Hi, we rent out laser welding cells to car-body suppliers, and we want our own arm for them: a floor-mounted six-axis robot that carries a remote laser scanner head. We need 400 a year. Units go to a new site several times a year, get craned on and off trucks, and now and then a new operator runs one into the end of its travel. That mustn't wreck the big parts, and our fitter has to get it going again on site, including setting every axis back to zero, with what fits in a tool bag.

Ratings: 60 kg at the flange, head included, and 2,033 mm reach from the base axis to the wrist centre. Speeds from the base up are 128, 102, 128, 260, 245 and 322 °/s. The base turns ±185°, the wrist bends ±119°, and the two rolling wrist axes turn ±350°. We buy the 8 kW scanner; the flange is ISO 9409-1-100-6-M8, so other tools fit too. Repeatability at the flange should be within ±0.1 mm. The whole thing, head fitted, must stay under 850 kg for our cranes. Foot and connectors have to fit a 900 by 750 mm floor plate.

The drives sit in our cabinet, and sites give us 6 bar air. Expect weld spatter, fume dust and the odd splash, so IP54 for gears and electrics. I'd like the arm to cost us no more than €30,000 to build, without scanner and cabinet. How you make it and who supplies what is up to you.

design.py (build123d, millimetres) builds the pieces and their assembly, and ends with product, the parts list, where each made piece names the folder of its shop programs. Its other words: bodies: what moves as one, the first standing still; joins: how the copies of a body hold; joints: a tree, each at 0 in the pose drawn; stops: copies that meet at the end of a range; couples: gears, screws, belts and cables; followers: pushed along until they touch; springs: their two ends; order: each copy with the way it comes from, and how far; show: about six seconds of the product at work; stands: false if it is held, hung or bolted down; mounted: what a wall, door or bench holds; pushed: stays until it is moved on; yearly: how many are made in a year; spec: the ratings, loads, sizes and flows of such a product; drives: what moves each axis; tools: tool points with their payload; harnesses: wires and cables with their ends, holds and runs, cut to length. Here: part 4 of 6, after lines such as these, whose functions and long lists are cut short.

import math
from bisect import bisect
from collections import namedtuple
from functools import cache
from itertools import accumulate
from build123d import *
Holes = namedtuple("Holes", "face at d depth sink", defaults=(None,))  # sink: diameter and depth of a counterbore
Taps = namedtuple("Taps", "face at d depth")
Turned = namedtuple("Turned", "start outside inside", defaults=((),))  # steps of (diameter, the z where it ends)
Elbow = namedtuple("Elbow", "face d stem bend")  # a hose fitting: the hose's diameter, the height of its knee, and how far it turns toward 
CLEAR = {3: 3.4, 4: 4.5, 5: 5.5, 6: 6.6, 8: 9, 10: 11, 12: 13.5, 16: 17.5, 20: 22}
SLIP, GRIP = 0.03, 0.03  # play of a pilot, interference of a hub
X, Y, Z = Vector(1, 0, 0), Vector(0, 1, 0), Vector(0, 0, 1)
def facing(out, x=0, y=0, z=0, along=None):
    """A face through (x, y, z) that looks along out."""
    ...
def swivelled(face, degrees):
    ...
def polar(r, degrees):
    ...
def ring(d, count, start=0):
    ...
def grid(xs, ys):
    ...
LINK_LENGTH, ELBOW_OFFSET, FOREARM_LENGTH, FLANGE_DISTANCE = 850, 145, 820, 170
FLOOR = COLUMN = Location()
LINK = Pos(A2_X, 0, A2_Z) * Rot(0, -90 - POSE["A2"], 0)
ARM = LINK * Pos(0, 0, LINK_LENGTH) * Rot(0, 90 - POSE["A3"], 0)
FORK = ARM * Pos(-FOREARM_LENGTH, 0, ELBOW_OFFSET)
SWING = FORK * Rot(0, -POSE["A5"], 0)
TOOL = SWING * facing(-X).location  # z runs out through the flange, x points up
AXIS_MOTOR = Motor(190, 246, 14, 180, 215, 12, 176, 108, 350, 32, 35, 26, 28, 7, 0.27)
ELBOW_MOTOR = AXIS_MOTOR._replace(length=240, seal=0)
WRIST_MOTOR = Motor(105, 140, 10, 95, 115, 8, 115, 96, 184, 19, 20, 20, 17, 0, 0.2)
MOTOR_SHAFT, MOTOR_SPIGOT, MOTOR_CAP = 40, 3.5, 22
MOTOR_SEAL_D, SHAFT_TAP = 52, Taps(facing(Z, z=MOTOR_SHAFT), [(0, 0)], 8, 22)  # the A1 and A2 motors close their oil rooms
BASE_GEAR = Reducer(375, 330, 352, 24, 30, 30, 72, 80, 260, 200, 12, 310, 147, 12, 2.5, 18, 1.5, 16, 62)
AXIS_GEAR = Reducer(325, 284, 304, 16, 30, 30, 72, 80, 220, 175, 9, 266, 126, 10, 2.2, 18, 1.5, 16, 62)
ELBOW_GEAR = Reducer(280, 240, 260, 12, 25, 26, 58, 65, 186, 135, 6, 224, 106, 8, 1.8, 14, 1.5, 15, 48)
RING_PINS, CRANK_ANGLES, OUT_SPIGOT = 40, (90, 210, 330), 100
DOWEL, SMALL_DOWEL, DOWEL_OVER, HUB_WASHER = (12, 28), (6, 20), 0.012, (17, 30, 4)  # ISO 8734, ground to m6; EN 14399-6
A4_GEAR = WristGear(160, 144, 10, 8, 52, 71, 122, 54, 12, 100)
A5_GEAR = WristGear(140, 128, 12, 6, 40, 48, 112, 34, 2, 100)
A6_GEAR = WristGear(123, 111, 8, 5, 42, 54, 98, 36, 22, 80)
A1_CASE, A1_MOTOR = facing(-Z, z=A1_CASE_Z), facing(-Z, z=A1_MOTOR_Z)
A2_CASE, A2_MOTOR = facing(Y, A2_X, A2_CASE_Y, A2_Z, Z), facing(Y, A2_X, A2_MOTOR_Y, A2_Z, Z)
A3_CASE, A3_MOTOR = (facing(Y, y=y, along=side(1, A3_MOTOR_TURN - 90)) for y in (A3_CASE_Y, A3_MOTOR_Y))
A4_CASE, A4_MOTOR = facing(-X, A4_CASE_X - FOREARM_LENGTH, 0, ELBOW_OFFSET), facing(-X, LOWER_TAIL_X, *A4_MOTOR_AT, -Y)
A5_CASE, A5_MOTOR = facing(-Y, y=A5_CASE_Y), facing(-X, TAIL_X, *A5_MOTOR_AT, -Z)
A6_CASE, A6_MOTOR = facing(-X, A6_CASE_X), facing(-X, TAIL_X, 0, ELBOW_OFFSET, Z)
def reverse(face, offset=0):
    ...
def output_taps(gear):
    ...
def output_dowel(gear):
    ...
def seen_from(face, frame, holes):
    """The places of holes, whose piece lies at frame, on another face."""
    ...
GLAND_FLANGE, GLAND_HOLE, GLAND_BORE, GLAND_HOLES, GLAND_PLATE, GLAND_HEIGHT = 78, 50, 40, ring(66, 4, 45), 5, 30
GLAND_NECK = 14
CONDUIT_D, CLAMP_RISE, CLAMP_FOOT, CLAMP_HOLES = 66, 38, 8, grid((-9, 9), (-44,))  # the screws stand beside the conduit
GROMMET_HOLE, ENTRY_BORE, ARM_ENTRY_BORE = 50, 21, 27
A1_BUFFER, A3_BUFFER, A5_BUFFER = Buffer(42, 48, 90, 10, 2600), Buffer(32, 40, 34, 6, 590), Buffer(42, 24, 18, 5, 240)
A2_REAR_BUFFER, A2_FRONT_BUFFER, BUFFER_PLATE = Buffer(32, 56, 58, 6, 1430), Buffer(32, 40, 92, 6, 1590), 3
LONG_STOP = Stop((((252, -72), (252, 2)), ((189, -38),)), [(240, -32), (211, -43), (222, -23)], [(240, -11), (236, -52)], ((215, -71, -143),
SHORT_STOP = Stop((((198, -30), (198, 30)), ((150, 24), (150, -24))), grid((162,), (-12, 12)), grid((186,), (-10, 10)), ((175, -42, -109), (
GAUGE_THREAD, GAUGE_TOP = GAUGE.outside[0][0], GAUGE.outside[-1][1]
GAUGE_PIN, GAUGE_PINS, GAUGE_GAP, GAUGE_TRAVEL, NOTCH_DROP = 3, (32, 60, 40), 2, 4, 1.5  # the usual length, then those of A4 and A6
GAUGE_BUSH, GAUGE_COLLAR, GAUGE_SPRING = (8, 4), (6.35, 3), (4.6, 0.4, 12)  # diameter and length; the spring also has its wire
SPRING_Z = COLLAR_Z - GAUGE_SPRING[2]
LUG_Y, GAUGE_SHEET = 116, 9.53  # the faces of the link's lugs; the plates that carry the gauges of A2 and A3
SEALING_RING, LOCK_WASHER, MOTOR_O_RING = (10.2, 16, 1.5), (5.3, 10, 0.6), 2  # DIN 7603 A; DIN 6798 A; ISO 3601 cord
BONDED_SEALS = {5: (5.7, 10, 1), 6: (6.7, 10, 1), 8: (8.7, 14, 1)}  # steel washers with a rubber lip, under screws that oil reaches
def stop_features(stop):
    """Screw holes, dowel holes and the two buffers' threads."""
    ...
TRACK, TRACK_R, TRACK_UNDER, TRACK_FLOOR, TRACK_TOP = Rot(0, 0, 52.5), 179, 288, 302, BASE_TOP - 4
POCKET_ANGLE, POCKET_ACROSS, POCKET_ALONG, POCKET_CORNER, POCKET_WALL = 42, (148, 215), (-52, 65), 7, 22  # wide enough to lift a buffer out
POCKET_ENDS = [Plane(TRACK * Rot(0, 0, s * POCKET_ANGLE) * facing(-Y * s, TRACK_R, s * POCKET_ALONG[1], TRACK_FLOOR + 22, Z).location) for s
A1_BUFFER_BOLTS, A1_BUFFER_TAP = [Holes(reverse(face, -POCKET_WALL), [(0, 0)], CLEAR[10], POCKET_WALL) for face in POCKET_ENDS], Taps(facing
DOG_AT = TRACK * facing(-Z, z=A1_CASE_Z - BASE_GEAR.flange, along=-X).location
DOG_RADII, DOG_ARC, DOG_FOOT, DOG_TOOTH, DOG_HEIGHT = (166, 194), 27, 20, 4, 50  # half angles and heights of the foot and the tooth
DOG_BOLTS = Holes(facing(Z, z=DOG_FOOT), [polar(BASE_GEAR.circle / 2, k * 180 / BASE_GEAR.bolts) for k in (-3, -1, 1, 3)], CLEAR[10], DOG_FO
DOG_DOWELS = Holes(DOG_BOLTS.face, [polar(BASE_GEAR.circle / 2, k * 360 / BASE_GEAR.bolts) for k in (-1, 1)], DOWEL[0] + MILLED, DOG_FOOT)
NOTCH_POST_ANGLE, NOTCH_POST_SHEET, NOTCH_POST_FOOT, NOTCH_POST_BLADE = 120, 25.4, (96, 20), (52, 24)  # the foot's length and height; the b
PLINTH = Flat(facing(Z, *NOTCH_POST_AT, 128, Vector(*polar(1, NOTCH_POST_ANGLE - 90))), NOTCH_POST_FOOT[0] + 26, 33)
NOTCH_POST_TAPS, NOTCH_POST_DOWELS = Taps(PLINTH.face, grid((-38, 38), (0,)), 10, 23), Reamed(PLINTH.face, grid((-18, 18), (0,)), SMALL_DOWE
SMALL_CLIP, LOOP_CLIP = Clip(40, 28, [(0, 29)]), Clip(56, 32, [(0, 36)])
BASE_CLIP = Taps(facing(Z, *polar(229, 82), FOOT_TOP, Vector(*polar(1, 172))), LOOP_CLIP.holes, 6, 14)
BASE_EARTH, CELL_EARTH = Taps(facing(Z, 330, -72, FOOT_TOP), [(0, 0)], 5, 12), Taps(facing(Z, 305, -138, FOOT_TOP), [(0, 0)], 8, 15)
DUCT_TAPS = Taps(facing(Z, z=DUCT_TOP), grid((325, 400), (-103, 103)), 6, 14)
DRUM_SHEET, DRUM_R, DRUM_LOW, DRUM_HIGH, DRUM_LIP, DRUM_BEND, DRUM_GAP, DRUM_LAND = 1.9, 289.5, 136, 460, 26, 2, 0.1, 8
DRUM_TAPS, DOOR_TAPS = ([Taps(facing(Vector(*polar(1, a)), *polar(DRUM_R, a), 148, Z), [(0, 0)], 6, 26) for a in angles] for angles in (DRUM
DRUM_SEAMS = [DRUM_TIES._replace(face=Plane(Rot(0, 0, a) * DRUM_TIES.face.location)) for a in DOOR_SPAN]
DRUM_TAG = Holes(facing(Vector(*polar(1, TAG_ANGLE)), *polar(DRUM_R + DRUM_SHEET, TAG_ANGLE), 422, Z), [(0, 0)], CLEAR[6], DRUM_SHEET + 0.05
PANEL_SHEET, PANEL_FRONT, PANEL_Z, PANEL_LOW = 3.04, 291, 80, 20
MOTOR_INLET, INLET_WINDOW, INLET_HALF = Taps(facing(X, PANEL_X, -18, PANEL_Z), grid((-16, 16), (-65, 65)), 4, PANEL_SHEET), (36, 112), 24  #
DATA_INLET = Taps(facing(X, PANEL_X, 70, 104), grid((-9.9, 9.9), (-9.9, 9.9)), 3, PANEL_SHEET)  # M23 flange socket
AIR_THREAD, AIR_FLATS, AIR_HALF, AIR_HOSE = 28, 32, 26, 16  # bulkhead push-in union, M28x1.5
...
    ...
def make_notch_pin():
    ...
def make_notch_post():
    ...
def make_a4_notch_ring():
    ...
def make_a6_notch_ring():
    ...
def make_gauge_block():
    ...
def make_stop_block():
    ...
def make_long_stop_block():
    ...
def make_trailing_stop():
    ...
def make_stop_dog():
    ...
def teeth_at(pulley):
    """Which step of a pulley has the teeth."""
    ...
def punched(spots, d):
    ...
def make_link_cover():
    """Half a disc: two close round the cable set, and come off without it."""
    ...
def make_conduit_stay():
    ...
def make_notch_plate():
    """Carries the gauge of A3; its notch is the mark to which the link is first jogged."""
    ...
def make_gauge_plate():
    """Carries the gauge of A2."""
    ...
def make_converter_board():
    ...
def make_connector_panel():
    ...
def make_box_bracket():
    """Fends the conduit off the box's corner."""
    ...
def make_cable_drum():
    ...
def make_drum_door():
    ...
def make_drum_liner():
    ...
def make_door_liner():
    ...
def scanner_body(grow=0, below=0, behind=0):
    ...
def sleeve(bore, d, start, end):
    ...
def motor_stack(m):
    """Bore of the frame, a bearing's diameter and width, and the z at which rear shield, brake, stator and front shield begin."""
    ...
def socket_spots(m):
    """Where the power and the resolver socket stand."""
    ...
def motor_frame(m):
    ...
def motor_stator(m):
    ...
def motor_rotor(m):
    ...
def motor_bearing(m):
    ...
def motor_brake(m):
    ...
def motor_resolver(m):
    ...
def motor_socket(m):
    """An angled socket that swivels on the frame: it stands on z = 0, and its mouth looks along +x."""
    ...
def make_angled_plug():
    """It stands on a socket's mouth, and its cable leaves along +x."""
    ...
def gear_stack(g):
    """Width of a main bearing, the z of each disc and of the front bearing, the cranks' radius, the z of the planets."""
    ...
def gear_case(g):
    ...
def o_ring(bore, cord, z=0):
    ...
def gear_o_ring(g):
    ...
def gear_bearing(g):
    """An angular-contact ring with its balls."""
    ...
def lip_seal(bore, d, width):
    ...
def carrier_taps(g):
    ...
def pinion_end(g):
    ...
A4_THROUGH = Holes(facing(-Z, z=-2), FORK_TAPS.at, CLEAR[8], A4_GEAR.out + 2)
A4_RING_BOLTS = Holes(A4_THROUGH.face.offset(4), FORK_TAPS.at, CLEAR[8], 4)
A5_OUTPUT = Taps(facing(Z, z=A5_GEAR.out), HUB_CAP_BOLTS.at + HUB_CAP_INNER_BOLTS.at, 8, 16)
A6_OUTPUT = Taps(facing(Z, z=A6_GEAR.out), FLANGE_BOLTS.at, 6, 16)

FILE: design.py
# ================================================================ standard parts
CAP_HEADS = {3: (5.5, 2.5), 4: (7, 3), 5: (8.5, 4), 6: (10, 5), 8: (13, 6), 10: (16, 8), 12: (18, 10), 16: (24, 14)}
BUTTON_HEADS = {3: (5.7, 1.65, 2), 5: (9.5, 2.75, 3), 6: (10.5, 3.3, 4)}
BEARING_SIZES = {"6005": (25, 47, 12), "6011": (55, 90, 18), "6808": (40, 52, 7), "6812": (60, 78, 10)}


@cache
def set_screw(d, length):
    with BuildPart() as part:
        revolve(turned(Turned(-length, ((d, 0),))))
        with BuildSketch():
            RegularPolygon(d / 4, 6, major_radius=False)
        extrude(amount=-0.39 * length, mode=Mode.SUBTRACT)
    return part.part


@cache
def screw(standard, d, length):
    if standard == "ISO4026":
        return set_screw(d, length)
    with BuildPart() as part:
        if standard == "ISO4762":
            (head, key), height = CAP_HEADS[d], d
            crown = [(head / 2, height * 0.9), (head * 0.45, height)]
        else:
            head, height, key = BUTTON_HEADS[d]
            crown = [(head / 2, height * 0.15), (head * 0.4, height * 0.6), (head * 0.25, height)]
        revolve(Plane.XZ * outline([(0, -length), (d / 2 - 0.5, -length), (d / 2, 0.5 - length), (d / 2, 0), (head / 2, 0), *crown, (0, height)]))
        with BuildSketch(Plane.XY.offset(height)):
            RegularPolygon(key / 2, 6, major_radius=False)
        extrude(amount=-0.55 * height, mode=Mode.SUBTRACT)
    return part.part


def nut(d, flats, height):
    with BuildPart() as part:
        with BuildSketch():
            RegularPolygon(flats / 2, 6, major_radius=False)
            Circle(d / 2, mode=Mode.SUBTRACT)
        extrude(amount=height)
    return part.part


@cache
def bearing_ring(size, inner):
    bore, d, width = BEARING_SIZES[size]
    split = bore + 0.32 * (d - bore)
    return sleeve(bore, split, 0, width) if inner else sleeve(split + 0.4, d, 0, width)


def make_pinion_bearing_outer():
    with BuildPart() as ring_:
        add(bearing_ring("6005", False))
        add(sleeve(*PINION_RING[:2], PINION_RING_Z - BEARING_FAR, PINION_RING_Z - BEARING_FAR + PINION_RING[2]), mode=Mode.SUBTRACT)
    return ring_.part


def make_pinion_circlip():
    bore, d, thickness = PINION_RING
    with BuildPart() as clip:
        add(sleeve(bore, d, 0, thickness))
        block((0, d), (-2, 2), (0, thickness), Mode.SUBTRACT)
    return clip.part


def parallel_key(seat):
    with BuildPart() as key:
        extrude(keyseat(seat._replace(floor=0, z=0)), KEY[1])
    return key.part


def dowel(d, length):
    return pin(d + DOWEL_OVER, 0, length)


def pin(d, start, end):
    with BuildPart() as part:
        revolve(turned(Turned(start, ((d, end),))))
    return part.part


def circlip(groove, bore):
    with BuildPart() as clip:
        add(sleeve(bore, groove.d, 0.05 - groove.depth, -0.05))
        block((0, groove.d), (-4, 4), (-groove.depth, 0), Mode.SUBTRACT)
    return clip.part


def make_core_plug():
    with BuildPart() as plug:
        revolve(turned(Turned(0, ((NEEDLE[1] + GRIP, 6),), ((0, 1.2), (15, 6)))))
    return plug.part


def make_tensioner_hub():
    """Turned about its screw, the eccentric moves the roller 4 mm into the belt or out of it."""
    with BuildPart() as hub:
        rod(Plane.XY, 12, 0, 9.5)
        rod(Plane.XY, 18, 9.5, ROLLER_TOP, [(ROLLER_THROW, 0)])
        rod(Plane.XY, CLEAR[5], 0, ROLLER_TOP, mode=Mode.SUBTRACT)
        rod(Plane.XY, 3, ROLLER_TOP - 5, ROLLER_TOP, [(9, 0)], Mode.SUBTRACT)
    return hub.part


def buffer(b):
    """A screw at the bottom of its well holds its foot plate; that of A1 has a nut instead."""
    with BuildPart() as part:
        with BuildSketch():
            RectangleRounded(b.height, b.width, 3)
        extrude(amount=b.length)
        chamfer(part.faces().sort_by(Axis.Z)[-1].edges(), 1)
        if b is A1_BUFFER:
            chamfer(part.faces().sort_by(Axis.Z)[0].edges(), 2)
            machine(A1_BUFFER_TAP)
        else:
            machine(Holes(facing(Z, z=b.length), [(0, 0)], CLEAR[b.screw], b.length, (CAP_HEADS[b.screw][0] + 1, b.length - BUFFER_PLATE)))
    return part.part


def make_conduit_gland():
    with BuildPart() as gland:
        revolve(turned(Turned(0, ((GLAND_FLANGE, GLAND_PLATE), (48, GLAND_NECK), (53, GLAND_HEIGHT)), ((GLAND_BORE + 3, GLAND_NECK), (GLAND_BORE, GLAND_HEIGHT)))))
        rod(Plane.XY, CLEAR[5], 0, GLAND_PLATE, GLAND_HOLES, Mode.SUBTRACT)
    return gland.part


def make_conduit_clamp():
    with BuildPart() as clamp:
        with BuildSketch():
            with Locations((0, -17)):
                RectangleRounded(34, 70, 5)
        extrude(amount=CLAMP_FOOT)
        block((-10, 10), (-CONDUIT_D / 2 - 2, 18), (0, CLAMP_RISE))
        rod(facing(X, z=CLAMP_RISE), CONDUIT_D + 6, -10, 10)
        rod(facing(X, z=CLAMP_RISE), CONDUIT_D, -10, 10, mode=Mode.SUBTRACT)
        for s in (1, -1):
            rod(facing(X * s, z=CLAMP_RISE), CONDUIT_D + 3, 10, 20, mode=Mode.SUBTRACT)
        rod(Plane.XY, CLEAR[6], 0, CLAMP_FOOT, CLAMP_HOLES, Mode.SUBTRACT)
    return clamp.part


def p_clip(c):
    with BuildPart() as clip:
        block((-7, 7), (c.bore / 2, c.holes[0][1] + 8), (0, 2))
        block((-7, 7), (c.bore / 2, c.bore / 2 + 2), (0, c.rise))
        rod(facing(X, z=c.rise), c.bore + 4, -7, 7)
        rod(facing(X, z=c.rise), c.bore, -7, 7, mode=Mode.SUBTRACT)
        rod(Plane.XY, CLEAR[6], 0, 2, c.holes, Mode.SUBTRACT)
    return clip.part


def grommet(bore):
    with BuildPart() as part:
        revolve(turned(Turned(-8, ((GROMMET_HOLE, 0), (GROMMET_HOLE + 8, 3)), ((GROMMET_HOLE - 4, 0), (bore, 3)))))
    return part.part


def make_cable_entry():
    with BuildPart() as entry:
        revolve(turned(Turned(-16, ((BOX_PORT.d, 0), (43.5, 2.5)), ((ENTRY_BORE, 2.5),))))
    return entry.part


def make_motor_inlet():
    with BuildPart() as inlet:
        with BuildSketch():
            RectangleRounded(44, 140, 4)
            punched(MOTOR_INLET.at, CLEAR[4])
        extrude(amount=4)
        with BuildSketch():
            RectangleRounded(43, 118, 4)
        extrude(amount=28)
        block((-17, 17), (-53, 53), (-8, 0))
        block((-17, 17), (-53, 53), (14, 28), Mode.SUBTRACT)
        rod(Plane.XY, 4, 14, 24, grid((-12, -4, 4, 12), range(8, 48, 16)))
        rod(Plane.XY, 2.5, 14, 24, grid((-12, -4, 4, 12), range(-44, 0, 8)))
        rod(Plane.XY, 4, 14, 27, grid((0,), (-49, 49)))
    return inlet.part


def make_data_inlet():
    with BuildPart() as inlet:
        with BuildSketch():
            RectangleRounded(26, 26, 3)
            punched(DATA_INLET.at, CLEAR[3])
        extrude(amount=3)
        revolve(turned(Turned(-8, ((19.5, 0), (22, 22)), ((0, 8), (18, 22)))))
    return inlet.part


def make_air_inlet():
    with BuildPart() as inlet:
        with BuildSketch():
            RegularPolygon(AIR_FLATS / 2, 6, major_radius=False)
        extrude(amount=7)
        revolve(turned(Turned(-AIR_HALF, ((22, -20), (AIR_THREAD, 0), (26, 20), (22, AIR_HALF)))))
        rod(Plane.XY, AIR_BORE, -AIR_HALF, AIR_HALF, mode=Mode.SUBTRACT)
        rod(Plane.XY, AIR_HOSE, 2, AIR_HALF, mode=Mode.SUBTRACT)
    return inlet.part


def make_drain_outlet():
    with BuildPart() as outlet:
        with BuildSketch():
            RegularPolygon(11, 6, major_radius=False)
        extrude(amount=DRAIN_TAP.face.origin.Z)
        rod(Plane.XY, 16, -16, 0)
        rod(Plane.XY, 7, -16, 0, mode=Mode.SUBTRACT)
        machine(DRAIN_TAP)
    return outlet.part


def make_drain_nipple():
    with BuildPart() as nipple:
        with BuildSketch():
            RegularPolygon(8.5, 6, major_radius=False)
        extrude(amount=14)
        rod(Plane.XY, 10, -10, 0)
        rod(Plane.XY, 6, -10, 14, mode=Mode.SUBTRACT)
    return nipple.part


def make_hose_elbow():
    with BuildPart() as fitting:
        with BuildSketch():
            RectangleRounded(36, 66, 6)
            punched(AIR_TAPS.at, CLEAR[6])
        extrude(amount=5)
        rod(Plane.XY, 32, 0, HOSE_NOSE.origin.Z + 16)
        rod(HOSE_NOSE, 28, 0, HOSE_REACH)
        rod(Plane.XY, AIR_BORE, 0, HOSE_NOSE.origin.Z, mode=Mode.SUBTRACT)
        rod(HOSE_NOSE, 18, -7, HOSE_REACH, mode=Mode.SUBTRACT)
    return fitting.part


# ================================================================ process equipment
def make_scanner():
    low, high, half, back, front = SCANNER
    with BuildPart() as scanner:
        add(scanner_body())
        block((-62, 90), (-BACK_PLATE[1] / 2, BACK_PLATE[1] / 2), (HEAD_Z + 16, back))
        block((-92, -62), (-70, 70), (HEAD_Z + 16, HEAD_Z + 40))
        rod(facing(-X, low, 0, BEAM_Z), 150, 0, 16)
        rod(facing(-X, low, 0, BEAM_Z), 124, 8, 16, mode=Mode.SUBTRACT)
        machine(*SCANNER_TAPS, *SCANNER_DOWELS, POST_TAPS, JACKET_TAPS)
    return scanner.part


def wrapping(grow=0):
    return beam([(x, back - grow, front + grow, -half - grow, half + grow, 3, 2.6, (back + front) / 2) for x, back, front, half in WRAP_ROWS], count=16)


def holder_block():
    with BuildPart() as holder:
        with BuildSketch(Plane.XZ):
            Polygon(*FIBRE_HOLDER, align=None)
        extrude(amount=HOLDER_HALF, both=True)
        chamfer(holder.edges(), 2)
    return holder.part


def make_collimator():
    """Mirror housing, lens barrel and camera in their strapped cloth."""
    axis, d, half = MIRROR_HOUSING
    with BuildPart() as unit:
        add(wrapping())
        for x in WRAP_STRAPS:
            add(wrapping(STRAP[1]) & Solid.make_cylinder(600, STRAP[0], facing(X, x - STRAP[0] / 2)))
        add(spun(((0, -half), (d / 2, -half, 16), (d / 2, half, 16), (0, half)), axis))
        add(spun(LENS_BARREL, BARREL_AT))
        add(spun(CAMERA, CAMERA_AT))
        rod(CAMERA_PORT, 17, -24, 0)
        rod(FIBRE_PLUG.offset(PLUG_BODY.outside[-1][1]), 46, 0, 60)
        add([scanner_body(JACKET + 1, 200), holder_block()], mode=Mode.SUBTRACT)
        split(bisect_by=facing(X, WRAP_ROWS[0][0]))
    return unit.part


def make_fibre_plug():
    """The water-cooled plug of the laser's fibre in its bayonet socket."""
    with BuildPart() as plug:
        add(FIBRE_PLUG * revolve(turned(PLUG_BODY), mode=Mode.PRIVATE))
        rod(FIBRE_PLUG, 3, PLUG_BODY.outside[2][1], PLUG_BODY.outside[3][1], ring(PLUG_BODY.outside[3][0], 16), Mode.SUBTRACT)
        for port in COOLING_PORTS:
            rod(port, 11, -6, 20)
    return plug.part


def make_fibre_holder():
    """Cradles the fibre's plug, and takes in both air lines through the mast."""
    with BuildPart() as holder:
        add(holder_block())
        lid = facing(-Y, 416, -HOLDER_HALF, 234)
        with BuildSketch(lid):
            RectangleRounded(80, 38, 4)
        extrude(amount=2)
        rod(lid, 7, 2, 5, grid((-33, 33), (-12, 12)))
        for fitting in HEAD_ELBOWS:
            elbow(fitting)
        rod(FIBRE_PLUG, PLUG_BODY.outside[3][0] + 1, -60, PLUG_BODY.outside[-1][1], mode=Mode.SUBTRACT)
    return holder.part


def make_fibre_guard():
    with BuildPart() as guard:
        with BuildLine(Plane.XZ) as path:
            ThreePointArc(*FIBRE_GUARD)
        with BuildSketch(Plane(path.line @ 0, z_dir=path.line % 0)):
            Circle(14)
        sweep()
        rod(FIBRE_PLUG, 40, 0, 10, mode=Mode.SUBTRACT)
    return guard.part


def make_fibre_guide():
    with BuildPart() as guide:
        with BuildSketch():
            RectangleRounded(*GUIDE[:2], 5)
            RectangleRounded(*GUIDE_WINDOW, 4, mode=Mode.SUBTRACT)
        extrude(amount=GUIDE[2])
        chamfer(guide.faces().sort_by(Axis.Z)[-1].edges(), 1)
        machine(Holes(facing(Z, z=GUIDE[2]), GUIDE_TAPS.at, CLEAR[5], GUIDE[2], (10, 5)))
    return guide.part


def make_union_housing():
    with BuildPart() as housing:
        add(UNION * revolve(turned(UNION_HOUSING), mode=Mode.PRIVATE))
        rod(UNION, CLEAR[5], 0, UNION_FLANGE[1], UNION_TAPS.at, Mode.SUBTRACT)
        for fitting in UNION_INLETS:
            elbow(fitting)
    return housing.part


def make_union_rotor():
    with BuildPart() as rotor:
        add(UNION * revolve(turned(UNION_ROTOR), mode=Mode.PRIVATE))
        for fitting in UNION_OUTLETS:
            elbow(fitting)
        machine(ROTOR_TAPS)
    return rotor.part


def make_sensor_box():
    with BuildPart() as box:
        with BuildSketch():
            RectangleRounded(*SENSOR_BOX[:2], 6)
        extrude(amount=SENSOR_BOX[2])
        fillet(box.faces().sort_by(Axis.Z)[-1].edges(), 2)
        machine(Holes(facing(Z, z=SENSOR_BOX[2]), grid((0,), (-30, 30)), CLEAR[4], SENSOR_BOX[2], (8, 6)))
    return box.part


def nozzle_taps(spots):
    return Taps(facing(-Z), [(x, -y) for x, y in spots], 8, 13)


def make_cross_jet():
    """The slot nozzle that blows spatter away from the window; it stands on the frame."""
    x = NOZZLE_HOLES[0][0]
    with BuildPart() as jet:
        with BuildSketch(Plane.XZ):
            Polygon((x - 14, 0), (x + 13, 0), (x + 13, 16), (x - 12, 62), (x - 20, 62), (x - 20, 52), (x - 14, 40), align=None)
        extrude(amount=JET_HALF, both=True)
        block((x - 20, x - 13), (-JET_SLOT[0] / 2, JET_SLOT[0] / 2), (55, 55 + JET_SLOT[1]), Mode.SUBTRACT)
        machine(nozzle_taps(NOZZLE_HOLES))
    return jet.part


def make_fume_nozzle():
    (start, y), (end, _) = SHIELD_HOLES
    with BuildPart() as nozzle:
        rod(Plane.XY, 14, 0, 16, SHIELD_HOLES)
        rod(facing(X, 0, y, 25), 22, start - 16, end + 16)
        machine(nozzle_taps(SHIELD_HOLES))
    return nozzle.part


def make_valve_island():
    with BuildPart() as island:
        block((-196, 184), (-66, 22), (DECK_Z, DECK_Z + 8))
        block((-196, -174), (ISLAND_FRONT - 2, 0), (DECK_Z, DECK_Z + 54))
        block((-174, 184), (-66, 0), (DECK_Z, DECK_Z + 24))
        for x in STATIONS:
            block((x - 13.5, x + 13.5), (ISLAND_FRONT, 0), (DECK_Z + 4, DECK_Z + 52))
            rod(facing(-Y, x, ISLAND_FRONT, DECK_Z + 48), 3, -1, 0, grid((-7, 7), (0,)), Mode.SUBTRACT)  # manual overrides
            for z in PORT_ROWS:
                if not any(port.origin == Vector(x, ISLAND_FRONT, z) for port in ISLAND_PORTS):
                    hexagon(facing(-Y, x, ISLAND_FRONT, z), 12, 0, 3)  # a blanking screw
        block((31, 184), (ISLAND_FRONT, 0), (DECK_Z + 24, DECK_Z + 52))
        rod(facing(-Y, -185, ISLAND_FRONT - 2, DECK_Z), 8, 0, 3, grid((0,), (14, 42)))  # the end plate's screws
        rod(facing(-Y, y=-66, z=DECK_Z + 12), 14, 0, 10, grid((128, 164), (0,)))  # silencers
        rod(ISLAND_TAPS.face, CLEAR[6], 0, 8, ISLAND_TAPS.at, Mode.SUBTRACT)
    return island.part


def make_island_fitting():
    with BuildPart() as fitting:
        hexagon(Plane.XY, 16, 0, 7)
        revolve(turned(Turned(6, ((14, 14), (10, 16), (14, 18)))))
    return fitting.part


def make_island_elbow():
    with BuildPart() as fitting:
        elbow(Elbow(Plane.XY, 8, 17, 90))
    return fitting.part


def make_island_plug():
    """The multipole hood, with its cable's gland at a slant."""
    with BuildPart() as plug:
        block((104, 160), (ISLAND_FRONT - 24, ISLAND_FRONT), (DECK_Z + 25, DECK_Z + 52))
        fillet(plug.edges().filter_by(Axis.Y), 4)
        chamfer(plug.faces().sort_by(Axis.Y)[0].edges(), 2)
        rod(ISLAND_PLUG, 17, -20, 0)
        hexagon(ISLAND_PLUG, 19, -6, -2)
    return plug.part


def make_air_valve():
    """The head's slow-opening diaphragm valve with its inlet elbow, its outlet tee, the pipe to the gauge and an air fuse in each outlet."""
    with BuildPart() as valve:
        add(spun(((0, VALVE_TEE - VALVE_X), (13, VALVE_TEE - VALVE_X), (13, -30), (24, -24, 6), (24, 24, 6), (14, 30), (14, 62), (0, 62)), VALVE_LINE))
        for flats, start, stop in ((36, -46, -28), (36, 28, 44), (32, 49, 62)):
            hexagon(swivelled(VALVE_LINE, 30), flats, start, stop)
        add(spun(((0, -VALVE_HEIGHT), (20, -VALVE_HEIGHT), (20, -20), (24, -12), (22, -4, 3), (11, -3), (11, 0), (0, 0)), BONNET))
        with BuildSketch(BONNET.offset(-24)):
            RectangleRounded(58, 58, 9)
        extrude(amount=12)
        rod(BONNET, 8, -12, -7, grid((-22, 22), (-22, 22)))  # the bonnet's screws
        add(spun(((0, 0), (13, 0), (13, 70), (17, 70), (17, 116, 5), (0, 116)), reverse(JET_OUTLET.face)))
        hexagon(reverse(JET_OUTLET.face), 30, 6, 64)  # the cross-jet's air fuse
        rod(GAUGE_PIPE, 13, 0, 170)
        for flats, start, stop in ((22, 24, 72), (17, 88, 108), (24, 120, 152), (17, 158, 168)):  # the first is the purge line's air fuse
            hexagon(swivelled(GAUGE_PIPE, 30), flats, start, stop)
        rod(DIAL, 12, -12, 0)
        rod(facing(-Y, VALVE_X + 36, VALVE_Y, VALVE_Z), 11, 0, 28)  # the tapping for the valve island
        for fitting in (VALVE_INLET, JET_OUTLET, PURGE_OUTLET):
            elbow(fitting)
    return valve.part


def make_valve_foot():
    with BuildPart() as foot:
        block((-192, -104), (VALVE_Y - 20, VALVE_Y + 20), (SHELF_Z, SHELF_Z + 18))
        block((VALVE_X - 20, VALVE_X + 20), (VALVE_Y - 20, VALVE_Y + 20), (SHELF_Z, BONNET.origin.Z - VALVE_HEIGHT))
        fillet(foot.edges().filter_by(Axis.Z), 4)
        machine(VALVE_TAPS)
    return foot.part


def make_valve_coil():
    """With its nut and its EN 175301-803 plug."""
    (length, _, height), (reach, across) = COIL, COIL_PLUG
    with BuildPart() as coil:
        with BuildSketch():
            RectangleRounded(*COIL[:2], 9)
        extrude(amount=height)
        fillet(coil.faces().sort_by(Axis.Z)[-1].edges(), 3)
        hexagon(Plane.XY, 15, height, height + 6)
        with BuildSketch(facing(X, length / 2 - 4, 0, height / 2 + 4)):
            RectangleRounded(across, across, 4)
        extrude(amount=reach + 4)
    return coil.part


def make_pressure_gauge():
    with BuildPart() as gauge:
        revolve(turned(Turned(0, ((40, 14), (43, 22)), ((0, 19), (38, 22)))))
        with BuildSketch(Plane.XY.offset(19)):
            with PolarLocations(15.5, 11, -83, 270, endpoint=True):
                Rectangle(4, 0.8)
        extrude(amount=-0.3, mode=Mode.SUBTRACT)
        with BuildSketch(Plane.XY.offset(19)):
            add(Face(hull([(0, 0, 2), (*polar(12.5, -83), 0.4)])))
        extrude(amount=1)
    return gauge.part


def make_terminal_box():
    xs, ys, seam, top = TERMINAL_BOX
    lid, corners = facing(Z, z=SHELF_Z + top), grid((xs[0] + 13, xs[1] - 13), (ys[0] + 13, ys[1] - 13))
    with BuildPart() as box:
        block(xs, ys, (SHELF_Z, SHELF_Z + seam))
        block((xs[0] + 3, xs[1] - 3), (ys[0] + 3, ys[1] - 3), (SHELF_Z + seam, SHELF_Z + seam + 4))
        block(xs, ys, (SHELF_Z + seam + 4, SHELF_Z + top))
        fillet(box.edges().filter_by(Axis.Z), 8)
        fillet(box.faces().sort_by(Axis.Z)[-1].edges(), 6)
        rod(lid, 10, -4, 0, corners, Mode.SUBTRACT)
        rod(lid, 7, -4, -1, corners)  # the lid's screws
        machine(TERMINAL_TAPS)
    return box.part


def make_box_gland():
    with BuildPart() as gland:
        add(spun(((0, 0), (9, 0), (9, 26, 4), (0, 26))))
        for start, stop in ((0, 4), (10, 20)):
            hexagon(Plane.XY, 20, start, stop)
    return gland.part


# ================================================================ where the copies lie
AXIS_MOTORS, ELBOW_MOTORS = [A1_MOTOR.location, A2_MOTOR.location], [ARM * A3_MOTOR.location]

WRIST_MOTORS = [ARM * seat.location for seat in (A4_MOTOR, A5_MOTOR, A6_MOTOR)]
BASE_GEARS, AXIS_GEARS, ELBOW_GEARS = [A1_CASE.location], [A2_CASE.location], [ARM * A3_CASE.location]
A4_AT, A5_AT, A5_OUT, A6_AT = ARM * A4_CASE.location, SWING * A5_CASE.location, FORK * A5_CASE.location, SWING * A6_CASE.location
SHAFTS, A5_LINE = ARM * facing(X, z=ELBOW_OFFSET).location, FORK * facing(Y).location
CARTRIDGES = [FORK * facing(Y, x).location for x in (A5_CROSS_X, A6_CROSS_X, 0)] + [TOOL * Rot(0, 0, 45)]
BEVELS = [at * Rot(0, 0, 180 / BEVEL_TEETH) for at in (*CARTRIDGES[:2], SWING * facing(Y).location)] + [TOOL, FORK * facing(X, A5_CROSS_X).location]
CENTRE_BEVEL = FORK * facing(X, A6_CROSS_X).location
FLANGED = [at * pulley.taps[0].face.location for at, pulley in zip(BEVELS, (LONG_PULLEY, CROSS_PULLEY))]
TENSIONERS = [FORK * TENSIONER_TAPS.face.location * Pos(*p, lift) for p, lift in zip(TENSIONER_TAPS.at, (0, TENSIONER_SPACER.outside[0][1]))]
ROLLERS = [at * Pos(ROLLER_THROW, 0, 10) for at in TENSIONERS]
*BEVEL_BEARINGS, PINION_BEARING = [at * Pos(Z=z) for at in BEVELS for z in (BEARING_NEAR, BEARING_FAR)]
BEVEL_BEARINGS += [CENTRE_BEVEL * Pos(Z=z) for z in (BEARING_NEAR, SPACER.start)]
STOPS = [A2_STOP.face.location, ARM * A3_STOP.face.location]
A2_BUFFERS, A3_BUFFERS = ([at * taps.face.location for taps in stop_features(stop)[2:]] for at, stop in zip(STOPS, (LONG_STOP, SHORT_STOP)))
LINK_COVERS, STAY = [LINK * pad.face.location for pad in COVER_FACES], STAY_TAPS.face.location
COVER_HALVES = [at * Rot(0, 0, turn) for at in LINK_COVERS for turn in (0, 180)]
GLANDS = [DISH_GLAND.location, STAY * Pos(*STAY_GLAND, PLATE), *(at * Pos(Z=COVER_SHEET) for at in LINK_COVERS), ARM * ARM_GLAND.location]
SIDE_PLATES = [TOOL * facing(Y * s, SIDE_RISE, s * BACK_PLATE[1] / 2, SIDE_PLATE_Z).location for s in (-1, 1)]
JET_AT, MAST_AT = TOOL * POST_TAPS.face.offset(POST_LENGTH).location, TOOL * MAST_TAPS.face.location
GAUGE_BLOCK_AT, HUB_CAP_AT = ARM * A4_GAUGE_TAPS.face.location, FORK * CAP_PILOT.face.location
GAUGE_PLATE_AT, NOTCH_PLATE_AT = A2_GAUGE_TAPS.face.location, ARM * NOTCH_TAPS.face.location
GAUGES = [at * taps.face.location for at, taps in ((COLUMN, A1_GAUGE), (GAUGE_PLATE_AT, A2_GAUGE), (NOTCH_PLATE_AT, A3_GAUGE), (GAUGE_BLOCK_AT, GAUGE_BLOCK_TAP), (FORK, A5_GAUGE), (SWING, A6_GAUGE))]
NIPPLE_AT, ENTRY_AT = BASE_GEARS[0] * carrier_taps(BASE_GEAR)[1].face.location, Pos(BOX_AT) * BOX_SEAL.face.offset(-BOX_SEAL.depth).location


def spots(frame, holes, lift=0):
    return [frame * holes.face.location * Pos(*p, lift) for p in holes.at]


def sockets(frames, m, turns):
    """Each motor's power socket, then its resolver socket."""
    return [at * facing(X, *spot, Z).location * Rot(0, 0, turn) for at, pair in zip(frames, turns) for spot, turn in zip(socket_spots(m), pair)]


AXIS_SOCKETS = sockets(AXIS_MOTORS, AXIS_MOTOR, ((0, -65), (-90, -90)))
ELBOW_SOCKETS = sockets(ELBOW_MOTORS, ELBOW_MOTOR, ((90, 90),))
WRIST_SOCKETS = sockets(WRIST_MOTORS, WRIST_MOTOR, ((0, 0),) * 3)
SOCKET_MOUTH = facing(X, AXIS_MOTOR.socket, 0, 0.95 * AXIS_MOTOR.socket)
A1_PLUG_AT = AXIS_SOCKETS[1] * SOCKET_MOUTH.location


def motor_bearings(frames, m):
    return [at * Pos(Z=motor_stack(m)[k]) for at in frames for k in (3, 6)]


def main_bearings(frames, g):
    return [at * Pos(Z=z) for at in frames for z in (2 - g.back, gear_stack(g)[2])]


def cranks(frames, g):
    return [at * Pos(*polar(gear_stack(g)[3], a)) for at in frames for a in CRANK_ANGLES]


def discs(frames, g):
    return [at * Pos(s * g.throw, 0, z + g.disc / 2) * Rot(0, 90 - 90 * s, 0) for at in frames for z, s in zip(gear_stack(g)[1], (1, -1))]


def belt(teeth, centre, *rollers):
    """A toothed belt round two like pulleys, at the origin and at centre, and past a roller on its back."""
    r = tip_d(teeth) / 2 + 0.03 + BELT_BACK
    wheels = [(0, 0, r), *((*p, -ROLLER_D / 2 - 0.03) for p in rollers), (*centre, r)]
    with BuildPart() as part:
        with BuildSketch():
            add(Face(hull(wheels)))
            add(Face(hull(wheels, BELT_BACK)), mode=Mode.SUBTRACT)
        extrude(amount=BELT_WIDTH)
    return part.part


def rim_level(pulley):
    return Pos(Z=pulley.blank.outside[teeth_at(pulley) - 1][1])


def belt_level(pulley):
    return Pos(Z=pulley.blank.outside[teeth_at(pulley)][1] - (TOOTH_WIDTH + BELT_WIDTH) / 2)


Screws = namedtuple("Screws", "body standard d length at")


def screwed(body, frames, taps, length, grip, standard="ISO4762"):
    """A screw for each tapped hole, through parts that are grip thick."""
    frames, taps = (v if isinstance(v, list) else [v] for v in (frames, taps))
    return Screws(body, standard, taps[0].d, length, [at for frame in frames for t in taps for at in spots(frame, t, grip)])


def set_on(body, frame, taps, length):
    """A set screw whose tip bears on the shaft."""
    return screwed(body, frame, taps, length, length + 0.5 - taps.depth, "ISO4026")


def plugged(body, frame, oil_ways):
    """Headless oil plugs, set in sealant just under the surface."""
    return screwed(body, frame, oil_ways, oil_ways[0].d, -1, "ISO4026")


def pinion_screw(axis, frames, g, length, washer=0):
    return Screws(f"{axis} rotor", "ISO4762", SHAFT_TAP.d, length, [at * Pos(Z=pinion_end(g) + washer) for at in frames])


DOG_TAPS = A1_SEATS.case_taps._replace(at=seen_from(A1_CASE, DOG_AT, DOG_BOLTS))
A1_CASE_TAPS = A1_SEATS.case_taps._replace(at=[p for p in A1_SEATS.case_taps.at if all(math.dist(p, q) > 1 for q in DOG_TAPS.at)])
FLANGE_RING_TAPS = Taps(Plane.XY, FLANGE_SPOTS, 3, 8)
GLAND_TAPS = Taps(Plane.XY, GLAND_HOLES, 5, 10)
SCREWS = {
    "A1 output screw": screwed("base", BASE_GEARS, output_taps(BASE_GEAR), 55, 30),
    "A1 drain plug": screwed("base", DRAIN_OUTLET.face.location, DRAIN_TAP, 16, SEALING_RING[2]),
    "A1 buffer screw": screwed("base", [face.location for face in POCKET_ENDS], A1_BUFFER_TAP, 35, POCKET_WALL),
    "A2 buffer screw": screwed("column", STOPS[0], stop_features(LONG_STOP)[2:], 12, BUFFER_PLATE),
    "A3 buffer screw": screwed("forearm", STOPS[1], stop_features(SHORT_STOP)[2:], 12, BUFFER_PLATE),
    "A5 buffer screw": screwed("fork", FORK, A5_BUFFERS, 12, BUFFER_PLATE),
    "Notch post screw": screwed("base", FLOOR, NOTCH_POST_TAPS, 40, NOTCH_POST_FOOT[1]),
    "Panel screw": screwed("base", FLOOR, DUCT_TAPS, 12, PANEL_SHEET),
    "Motor inlet screw": screwed("base", FLOOR, MOTOR_INLET, 12, 4),
    "Data inlet screw": screwed("base", FLOOR, DATA_INLET, 6, 3),
    "Base clip screw": screwed("base", FLOOR, BASE_CLIP, 12, 2),
    "Base earth screw": screwed("base", FLOOR, BASE_EARTH, 10, LOCK_WASHER[2]),
    "Earth bolt": screwed("base", FLOOR, CELL_EARTH, 12, 0),
    "Link earth screw": screwed("link", LINK, LINK_EARTH, 10, LOCK_WASHER[2]),
    "Dish clip screw": screwed("column", COLUMN, DISH_CLIP, 12, 2),
    "Drum screw": screwed("base", FLOOR, DRUM_TAPS, 25, DRUM_SHEET, "ISO7380"),
    "Door screw": screwed("base", FLOOR, DOOR_TAPS, 25, DRUM_SHEET, "ISO7380"),
    "Tag screw": Screws("base", "ISO7380", 6, 8, spots(FLOOR, DRUM_TAG)),
    "Drum tie screw": Screws("base", "ISO4762", 6, 12, [at for seam in DRUM_SEAMS for at in spots(FLOOR, seam)]),
    "A1 case screw": screwed("column", COLUMN, A1_CASE_TAPS, 45, BASE_GEAR.flange),
    "Dog screw": screwed("column", COLUMN, DOG_TAPS, 55, BASE_GEAR.flange + DOG_FOOT - DOG_BOLTS.sink[1]),
    "A1 pinion screw": pinion_screw("A1", BASE_GEARS, BASE_GEAR, 35),
    "A2 pinion screw": pinion_screw("A2", AXIS_GEARS, AXIS_GEAR, 35),
    "A3 pinion screw": pinion_screw("A3", ELBOW_GEARS, ELBOW_GEAR, 180, BONDED_SEALS[SHAFT_TAP.d][2]),
    "Gauge plate screw": screwed("column", COLUMN, A2_GAUGE_TAPS, 20, GAUGE_SHEET),
    "A2 case screw": screwed("column", COLUMN, A2_SEATS.case_taps, 45, AXIS_GEAR.flange),
    "A1 motor screw": screwed("column", COLUMN, A1_SEATS.motor_taps, 30, AXIS_MOTOR.flange),
    "A2 motor screw": screwed("column", COLUMN, A2_SEATS.motor_taps, 30, AXIS_MOTOR.flange),
    "Column oil plug": screwed("column", COLUMN, [A1_SEATS.oil, A2_SEATS.oil], 16, SEALING_RING[2]),
    "Thread plug": Screws("column", "ISO4026", 12, 12, [at * Rot(180, 0, 0) for seats in (A1_SEATS, A2_SEATS) for at in spots(COLUMN, seats.motor_taps, -32)]),  # set in sealant, they shut the motors' threads off from the oil
    "A2 stop screw": screwed("column", COLUMN, A2_STOP, 40, 23),
    "Stay screw": screwed("column", COLUMN, STAY_TAPS, 20, PLATE),
    "Column gland screw": screwed("column", GLANDS[:2], GLAND_TAPS, 12, GLAND_PLATE),
    "Clamp screw": screwed("column", COLUMN, CLAMP_TAPS, 20, CLAMP_FOOT),
    "Box screw": screwed("column", Pos(BOX_AT), BOX_TAPS, 35, BOX_BOLTS.depth),
    "Board screw": screwed("column", Pos(BOX_AT), BOARD_TAPS, 8, BOARD_SIZE[2]),
    "Lid screw": screwed("column", Pos(BOX_AT), LID_TAPS, 16, 8),
    "Bracket screw": screwed("column", Pos(BOX_AT), BRACKET_TAPS, 8, DRUM_SHEET, "ISO7380"),
    "A2 output screw": screwed("link", AXIS_GEARS, output_taps(AXIS_GEAR), 60, 30 + HUB_WASHER[2]),
    "A3 output screw": screwed("link", ELBOW_GEARS, output_taps(ELBOW_GEAR), 60, 30 + HUB_WASHER[2]),
    "A2 level plug": screwed("link", AXIS_GEARS, carrier_taps(AXIS_GEAR)[1], 16, SEALING_RING[2]),
    "A3 oil plug": screwed("link", ELBOW_GEARS, carrier_taps(ELBOW_GEAR)[1], 16, SEALING_RING[2]),
    "Link cover screw": screwed("link", LINK, COVER_TAPS, 16, COVER_SHEET, "ISO7380"),
    "Link gland screw": screwed("link", GLANDS[2:4], GLAND_TAPS, 10, GLAND_PLATE),
    "Hose elbow screw": screwed("link", LINK, AIR_TAPS, 16, 5),
    "A3 case screw": screwed("forearm", ARM, A3_TAPS, 45, ELBOW_GEAR.flange),
    "A3 motor screw": screwed("forearm", ARM, A3_MOTOR_TAPS, 35, ELBOW_MOTOR.flange),
    "A4 motor screw": screwed("forearm", ARM, TAIL_TAPS[0], 25, WRIST_MOTOR.flange + MOTOR_WASHER[2]),
    "A5 motor screw": screwed("forearm", ARM, TAIL_TAPS[1], 25, WRIST_MOTOR.flange + MOTOR_WASHER[2]),
    "A6 motor screw": screwed("forearm", ARM, TAIL_TAPS[2], 25, WRIST_MOTOR.flange),
    "A4 case screw": screwed("forearm", A4_AT, A4_HOUSING_TAPS, 65, A4_GEAR.case),
    "Wrist screw": screwed("forearm", ARM, NOSE_TAPS, 80, A4_HOUSING_BOLTS.depth),
    "Forearm oil plug": plugged("forearm", ARM, A3_OIL_WAYS),
    "Fork oil plug": plugged("fork", FORK, FORK_OIL_WAYS),
    "Swing oil plug": plugged("swing", SWING, SWING_OIL_WAYS),
    "Socket set screw": set_on("A6 rotor", CENTRE_BEVEL, SOCKET_TAP, 5),
    "Notch ring screw": screwed("tool", A6_AT, A6_RING_TAPS, 16, 9),
    "A3 stop screw": screwed("forearm", ARM, A3_STOP, 40, 23),
    "Notch screw": screwed("forearm", ARM, NOTCH_TAPS, 20, GAUGE_SHEET),
    "Gauge block screw": screwed("forearm", ARM, A4_GAUGE_TAPS, 16, 7),
    "Forearm gland screw": screwed("forearm", GLANDS[4], GLAND_TAPS, 12, GLAND_PLATE),
    "Clip screw": screwed("forearm", ARM, ARM_CLIP, 12, 2),
    "Service plate screw": screwed("forearm", ARM, SERVICE_TAPS, 16, 4),
    "Island screw": screwed("forearm", ARM, ISLAND_TAPS, 20, 8),
    "Shelf screw": screwed("forearm", ARM, SHELF_TAPS, 12, PANEL_SHEET),
    "Valve screw": screwed("forearm", ARM, [VALVE_TAPS, TERMINAL_TAPS], 12, PANEL_SHEET, "ISO7380"),
    "A4 output screw": screwed("fork", FORK, FORK_TAPS, 100, A4_THROUGH.depth + A4_RING_BOLTS.depth),
    "Cartridge screw": screwed("fork", FORK, CROSS_TAPS, 16, CARTRIDGE_BOLTS.depth),
    "A5 output screw": screwed("fork", A5_OUT, A5_OUTPUT, 35, 22),
    "A5 shaft screw": screwed("A5 input", A5_LINE, A5_SHAFT_TAP, 12, A5_WEB + BONDED_SEALS[A5_SHAFT_TAP.d][2]),
    "Belt cover screw": screwed("fork", FORK, BELT_COVER_TAPS._replace(at=BELT_COVER_TAPS.at[3:]), 30, 20),
    "Union plate screw": screwed("fork", FORK, UNION_BOLTS, 80, BELT_COVER_HEIGHT + UNION_PLATE),
    "Union screw": screwed("fork", FORK * UNION_SEAT.location, UNION_TAPS, 14, UNION_FLANGE[1]),
    "Drive arm screw": screwed("swing", SWING, DRIVE_TAPS, 12, PANEL_SHEET),
    "Union rotor screw": screwed("swing", SWING, ROTOR_TAPS, 10, PANEL_SHEET),
    "A6 tensioner screw": Screws("fork", "ISO4762", 5, 35, [TENSIONERS[0] * Pos(Z=ROLLER_TOP)]),
    "A5 tensioner screw": Screws("fork", "ISO4762", 5, 55, [TENSIONERS[1] * Pos(Z=ROLLER_TOP)]),
    "Long pulley screw": screwed("A5 cross shaft", FLANGED[0], FLANGE_RING_TAPS, 8, PULLEY_FLANGE[2], "ISO7380"),
    "Cross pulley screw": screwed("A6 cross shaft", FLANGED[1], FLANGE_RING_TAPS, 8, PULLEY_FLANGE[2], "ISO7380"),
    "A4 motor set screw": set_on("A4 rotor", WRIST_MOTORS[0], *MOTOR_PULLEY.taps, 8),
    "A5 motor set screw": set_on("A5 rotor", WRIST_MOTORS[1], *MOTOR_PULLEY.taps, 8),
    "Coupling set screw": set_on("A6 rotor", WRIST_MOTORS[2], COUPLING_TAP, 6),
    "A4 pulley set screw": set_on("A4 shaft", SHAFTS, *A4_PULLEY.taps, 8),
    "A5 pulley set screw": set_on("A5 shaft", SHAFTS, *A5_PULLEY.taps, 4),
    "A5 case screw": screwed("swing", SWING, A5_TAPS, 50, A5_GEAR.case + BONDED_SEALS[A5_GEAR.bolt][2]),
    "A6 case screw": screwed("swing", SWING, A6_TAPS, 50, A6_GEAR.case),
    "A6 cartridge screw": screwed("swing", SWING, A6_CARTRIDGE_TAPS, 16, CARTRIDGE_BOLTS.depth),
    "Flange screw": screwed("tool", A6_AT, A6_OUTPUT, 25, 12),
    "Head screw": screwed("tool", TOOL, FLANGE_TAPS, 40, HEAD_Z - FLANGE_DISTANCE),
    "Mast screw": screwed("tool", TOOL, MAST_TAPS, 20, MAST_PLATE),
    "Guide screw": screwed("tool", MAST_AT, GUIDE_TAPS, 20, GUIDE[2] - 5),
    "Side plate screw": screwed("tool", TOOL, SIDE_TAPS, 20, PLATE, "ISO7380"),
    "Scanner screw": screwed("tool", TOOL, SCANNER_TAPS, 20, PLATE, "ISO7380"),
    "Sensor screw": screwed("tool", SIDE_PLATES[0], SENSOR_TAPS, 25, 20),
    "Jacket screw": screwed("tool", TOOL, JACKET_TAPS, 10, JACKET, "ISO7380"),
    "Frame screw": screwed("tool", JET_AT, POST_TAPS._replace(face=Plane.XY), 25, JET_FRAME[2]),

    "Cross jet screw": screwed("tool", JET_AT * Rot(180, 0, 0), nozzle_taps(NOZZLE_HOLES), 20, JET_FRAME[2]),
    "Fume nozzle screw": screwed("tool", JET_AT * Pos(Z=JET_FRAME[2]), nozzle_taps(SHIELD_HOLES), 20, JET_FRAME[2]),
}
OIL_PLUGS = ("A1 drain plug", "Column oil plug", "A2 level plug", "A3 oil plug")
SEALED_SCREWS = ("A3 pinion screw", "A5 case screw", "A5 shaft screw")
EARTH_POINTS = SCREWS["Base earth screw"].at + SCREWS["Link earth screw"].at


def each(places, part):
    return [at * part for at in places]


def screws(name):
    return each(SCREWS[name].at, screw(*SCREWS[name][1:4]))


def seals_under(name):
    bore, d, thickness = BONDED_SEALS[SCREWS[name].d]
    return each(SCREWS[name].at, sleeve(bore, d, -thickness, 0))


def dowels(frame, *holes):
    """Where pins stand that are driven to the floors of their holes."""
    return [at for h in holes for at in spots(frame, h, -h.depth)]


def keyed(frame, seat):
    return frame * Pos(seat.floor, 0, seat.z)


if __name__ == "__main__":
    assembly = Compound(children=[
        FLOOR * make_base(),  # Base-1
        FLOOR * make_cable_drum(),  # Cable drum-1
        FLOOR * make_drum_door(),  # Drum door-1
        FLOOR * make_drum_liner(),  # Drum liner-1
        FLOOR * make_door_liner(),  # Door liner-1
        TRACK * make_trailing_stop(),  # Trailing stop-1
        DOG_AT * make_stop_dog(),  # Stop dog-1
        *each([face.location for face in POCKET_ENDS], buffer(A1_BUFFER)),  # A1 buffer
        PLINTH.face.location * make_notch_post(),  # Notch post-1
        *each(dowels(FLOOR, NOTCH_POST_DOWELS), dowel(*SMALL_DOWEL)),  # Notch post dowel
        NIPPLE_AT * make_drain_nipple(),  # Drain nipple-1
        DRAIN_OUTLET.face.location * make_drain_outlet(),  # Drain outlet-1
        FLOOR * make_connector_panel(),  # Connector panel-1
        *each([at for holes in (*DRUM_SEAMS, DRUM_TAG) for at in spots(FLOOR, holes, -holes.depth - 5.2)], nut(6, 10, 5.2)),  # Drum nut
        AIR_INLET.face.location * make_air_inlet(),  # Air inlet-1
        reverse(AIR_INLET.face, -PANEL_SHEET).location * nut(AIR_THREAD, AIR_FLATS, 6),  # Air inlet nut-1
        reverse(DRAIN_OUTLET.face, -PANEL_SHEET).location * nut(16, 22, 5),  # Drain outlet nut-1
        MOTOR_INLET.face.location * make_motor_inlet(),  # Motor inlet-1
        *each(spots(FLOOR, MOTOR_INLET, -PANEL_SHEET - 3.2), nut(4, 7, 3.2)),  # Inlet nut
        DATA_INLET.face.location * make_data_inlet(),  # Data inlet-1
        COLUMN * make_rotating_column(),  # Rotating column-1
        *each([seats.o_ring.face.offset(-seats.o_ring.depth / 2).location for seats in (A1_SEATS, A2_SEATS)], o_ring(AXIS_MOTOR.pilot, MOTOR_O_RING)),  # Motor O-ring
        *each([at for name in OIL_PLUGS for at in SCREWS[name].at], sleeve(*SEALING_RING[:2], -SEALING_RING[2], 0)),  # Copper washer
        *each(EARTH_POINTS, sleeve(*LOCK_WASHER[:2], -LOCK_WASHER[2], 0)),  # Earth lock washer
        *seals_under("A3 pinion screw"),  # A3 pinion screw seal
        *seals_under("A5 case screw"),  # A5 case screw seal
        *seals_under("A5 shaft screw"),  # A5 shaft screw seal
        Pos(BOX_AT) * make_converter_box(),  # Converter box-1
        Pos(BOX_AT) * make_box_lid(),  # Box lid-1
        Pos(BOX_AT) * BRACKET_TAPS.face.location * make_box_bracket(),  # Box bracket-1
        Pos(BOX_AT + BOARD_AT) * make_converter_board(),  # Converter board-1
        STAY * make_conduit_stay(),  # Conduit stay-1
        *each(GLANDS, make_conduit_gland()),  # Conduit gland
        *each([face.location for face in CLAMPS], make_conduit_clamp()),  # Conduit clamp
        *each(spots(COLUMN, COLUMN_PORTS), grommet(44)),  # Grommet
        *each(spots(ARM, ARM_PORTS[0]), grommet(ARM_ENTRY_BORE)),  # Sealing grommet
        ENTRY_AT * make_cable_entry(),  # Cable entry-1
        *each(spots(ARM, ARM_PORTS[1]) + spots(ARM, BELT_PORT), grommet(0)),  # Belt plug
        STOPS[0] * make_long_stop_block(),  # Long stop block-1
        STOPS[1] * make_stop_block(),  # Stop block-1
        A2_BUFFERS[0] * buffer(A2_REAR_BUFFER),  # A2 rear buffer-1
        A2_BUFFERS[1] * buffer(A2_FRONT_BUFFER),  # A2 front buffer-1
        *each(A3_BUFFERS, buffer(A3_BUFFER)),  # A3 buffer
        *each([FORK * taps.face.location for taps in A5_BUFFERS], buffer(A5_BUFFER)),  # A5 buffer
        *each(spots(DOG_AT, DOG_DOWELS, -DOG_FOOT - DOWEL[1] / 2) + dowels(COLUMN, A2_STOP_DOWELS) + dowels(ARM, A3_STOP_DOWELS), dowel(*DOWEL)),  # Stop dowel
        *each(dowels(AXIS_GEARS[0], output_dowel(AXIS_GEAR)) + dowels(ELBOW_GEARS[0], output_dowel(ELBOW_GEAR)), dowel(*DOWEL)),  # Hub dowel
        *each(SCREWS["A2 output screw"].at + SCREWS["A3 output screw"].at, sleeve(*HUB_WASHER[:2], -HUB_WASHER[2], 0)),  # Hub washer
        *each(SCREWS["A4 motor screw"].at + SCREWS["A5 motor screw"].at, sleeve(*MOTOR_WASHER[:2], -MOTOR_WASHER[2], 0)),  # Motor washer
        *each(dowels(ARM, NOSE_DOWEL), dowel(*SMALL_DOWEL)),  # Wrist dowel
        *each(dowels(TOOL, *BACK_DOWELS, *SCANNER_DOWELS), dowel(*SMALL_DOWEL)),  # Head dowel
        LINK * make_link_arm(),  # Link arm-1
        *each(COVER_HALVES, make_link_cover()),  # Link cover
        LINK * AIR_PAD.face.location * make_hose_elbow(),  # Hose elbow-1
        ARM * make_forearm(),  # Forearm-1
        NOTCH_PLATE_AT * make_notch_plate(),  # Notch plate-1
        GAUGE_PLATE_AT * make_gauge_plate(),  # Gauge plate-1
        GAUGE_BLOCK_AT * make_gauge_block(),  # Gauge block-1
        *each(GAUGES[:3] + GAUGES[4:], make_gauge_cartridge()),  # Gauge cartridge
        GAUGES[3] * make_a4_gauge_cartridge(),  # A4 gauge cartridge-1
        *each([GAUGES[k] for k in (0, 1, 2, 4)], pin(GAUGE_PIN, GAUGE_TOP - GAUGE_PINS[0], GAUGE_TOP)),  # Gauge pin
        GAUGES[3] * pin(GAUGE_PIN, GAUGE_TOP - GAUGE_PINS[1], GAUGE_TOP),  # A4 gauge pin-1
        GAUGES[5] * pin(GAUGE_PIN, GAUGE_TOP - GAUGE_PINS[2], GAUGE_TOP),  # A6 gauge pin-1
        *each(GAUGES, make_gauge_collar()),  # Gauge collar
        *each([at * Pos(Z=SPRING_Z) for at in GAUGES], make_gauge_spring()),  # Gauge spring
        *each(GAUGES, sleeve(GAUGE_PIN + SLIP, GAUGE_BUSH[0] + GRIP, GAUGE_TOP - GAUGE_BUSH[1], GAUGE_TOP)),  # Gauge bush
        *each([LINK * seat.face.location for seat in LINK_NOTCHES] + spots(SWING, A5_NOTCH), make_notch_pin()),  # Notch pin
        A4_AT * make_a4_notch_ring(),  # A4 notch ring-1
        A6_AT * make_a6_notch_ring(),  # A6 notch ring-1
        ARM * ARM_CLIP.face.location * p_clip(SMALL_CLIP),  # Conduit clip-1
        *each([BASE_CLIP.face.location, DISH_CLIP.face.location], p_clip(LOOP_CLIP)),  # Loop clip
        ARM * A3_SEAL_SEAT.face.offset(-A3_SEAL_SEAT.depth).location * lip_seal(*SEAL),  # A3 shaft seal-1
        *each(AXIS_MOTORS, motor_frame(AXIS_MOTOR)),  # Axis motor frame
        *each(AXIS_MOTORS, motor_stator(AXIS_MOTOR)),  # Axis motor stator
        *each(AXIS_MOTORS, motor_rotor(AXIS_MOTOR)),  # Axis motor rotor
        *each(AXIS_MOTORS, motor_brake(AXIS_MOTOR)),  # Axis motor brake
        *each(AXIS_MOTORS, motor_resolver(AXIS_MOTOR)),  # Axis motor resolver
        *each(motor_bearings(AXIS_MOTORS, AXIS_MOTOR), motor_bearing(AXIS_MOTOR)),  # Axis motor bearing
        *each(AXIS_SOCKETS[:1] + AXIS_SOCKETS[2:], motor_socket(AXIS_MOTOR)),  # Axis motor socket
        AXIS_SOCKETS[1] * motor_socket(AXIS_MOTOR),  # A1 resolver socket-1
        A1_PLUG_AT * make_angled_plug(),  # Angled plug-1
        *each([at * reverse(Plane.XY, MOTOR_SPIGOT + AXIS_MOTOR.seal).location for at in AXIS_MOTORS], lip_seal(AXIS_MOTOR.journal, MOTOR_SEAL_D, AXIS_MOTOR.seal)),  # Axis motor seal
        *each(ELBOW_MOTORS, motor_frame(ELBOW_MOTOR)),  # Elbow motor frame
        *each(ELBOW_MOTORS, motor_stator(ELBOW_MOTOR)),  # Elbow motor stator
        *each(ELBOW_MOTORS, motor_rotor(ELBOW_MOTOR)),  # Elbow motor rotor
        *each(ELBOW_MOTORS, motor_brake(ELBOW_MOTOR)),  # Elbow motor brake
        *each(ELBOW_MOTORS, motor_resolver(ELBOW_MOTOR)),  # Elbow motor resolver
        *each(motor_bearings(ELBOW_MOTORS, ELBOW_MOTOR), motor_bearing(ELBOW_MOTOR)),  # Elbow motor bearing
        *each(ELBOW_SOCKETS, motor_socket(ELBOW_MOTOR)),  # Elbow motor socket
        *each(WRIST_MOTORS, motor_frame(WRIST_MOTOR)),  # Wrist motor frame
        *each(WRIST_MOTORS, motor_stator(WRIST_MOTOR)),  # Wrist motor stator
        *each(WRIST_MOTORS, motor_rotor(WRIST_MOTOR)),  # Wrist motor rotor
        *each(WRIST_MOTORS, motor_brake(WRIST_MOTOR)),  # Wrist motor brake
        *each(WRIST_MOTORS, motor_resolver(WRIST_MOTOR)),  # Wrist motor resolver
        *each(motor_bearings(WRIST_MOTORS, WRIST_MOTOR), motor_bearing(WRIST_MOTOR)),  # Wrist motor bearing
        *each(WRIST_SOCKETS, motor_socket(WRIST_MOTOR)),  # Wrist motor socket
        *each(BASE_GEARS, gear_case(BASE_GEAR)),  # Base reducer pin ring
        *each(BASE_GEARS, gear_o_ring(BASE_GEAR)),  # Base reducer O-ring
        *each(main_bearings(BASE_GEARS, BASE_GEAR), gear_bearing(BASE_GEAR)),  # Base reducer bearing
        *each([at * Pos(Z=BASE_GEAR.nose - 11) for at in BASE_GEARS], lip_seal(BASE_GEAR.hub, BASE_GEAR.race, 10)),  # Base reducer seal
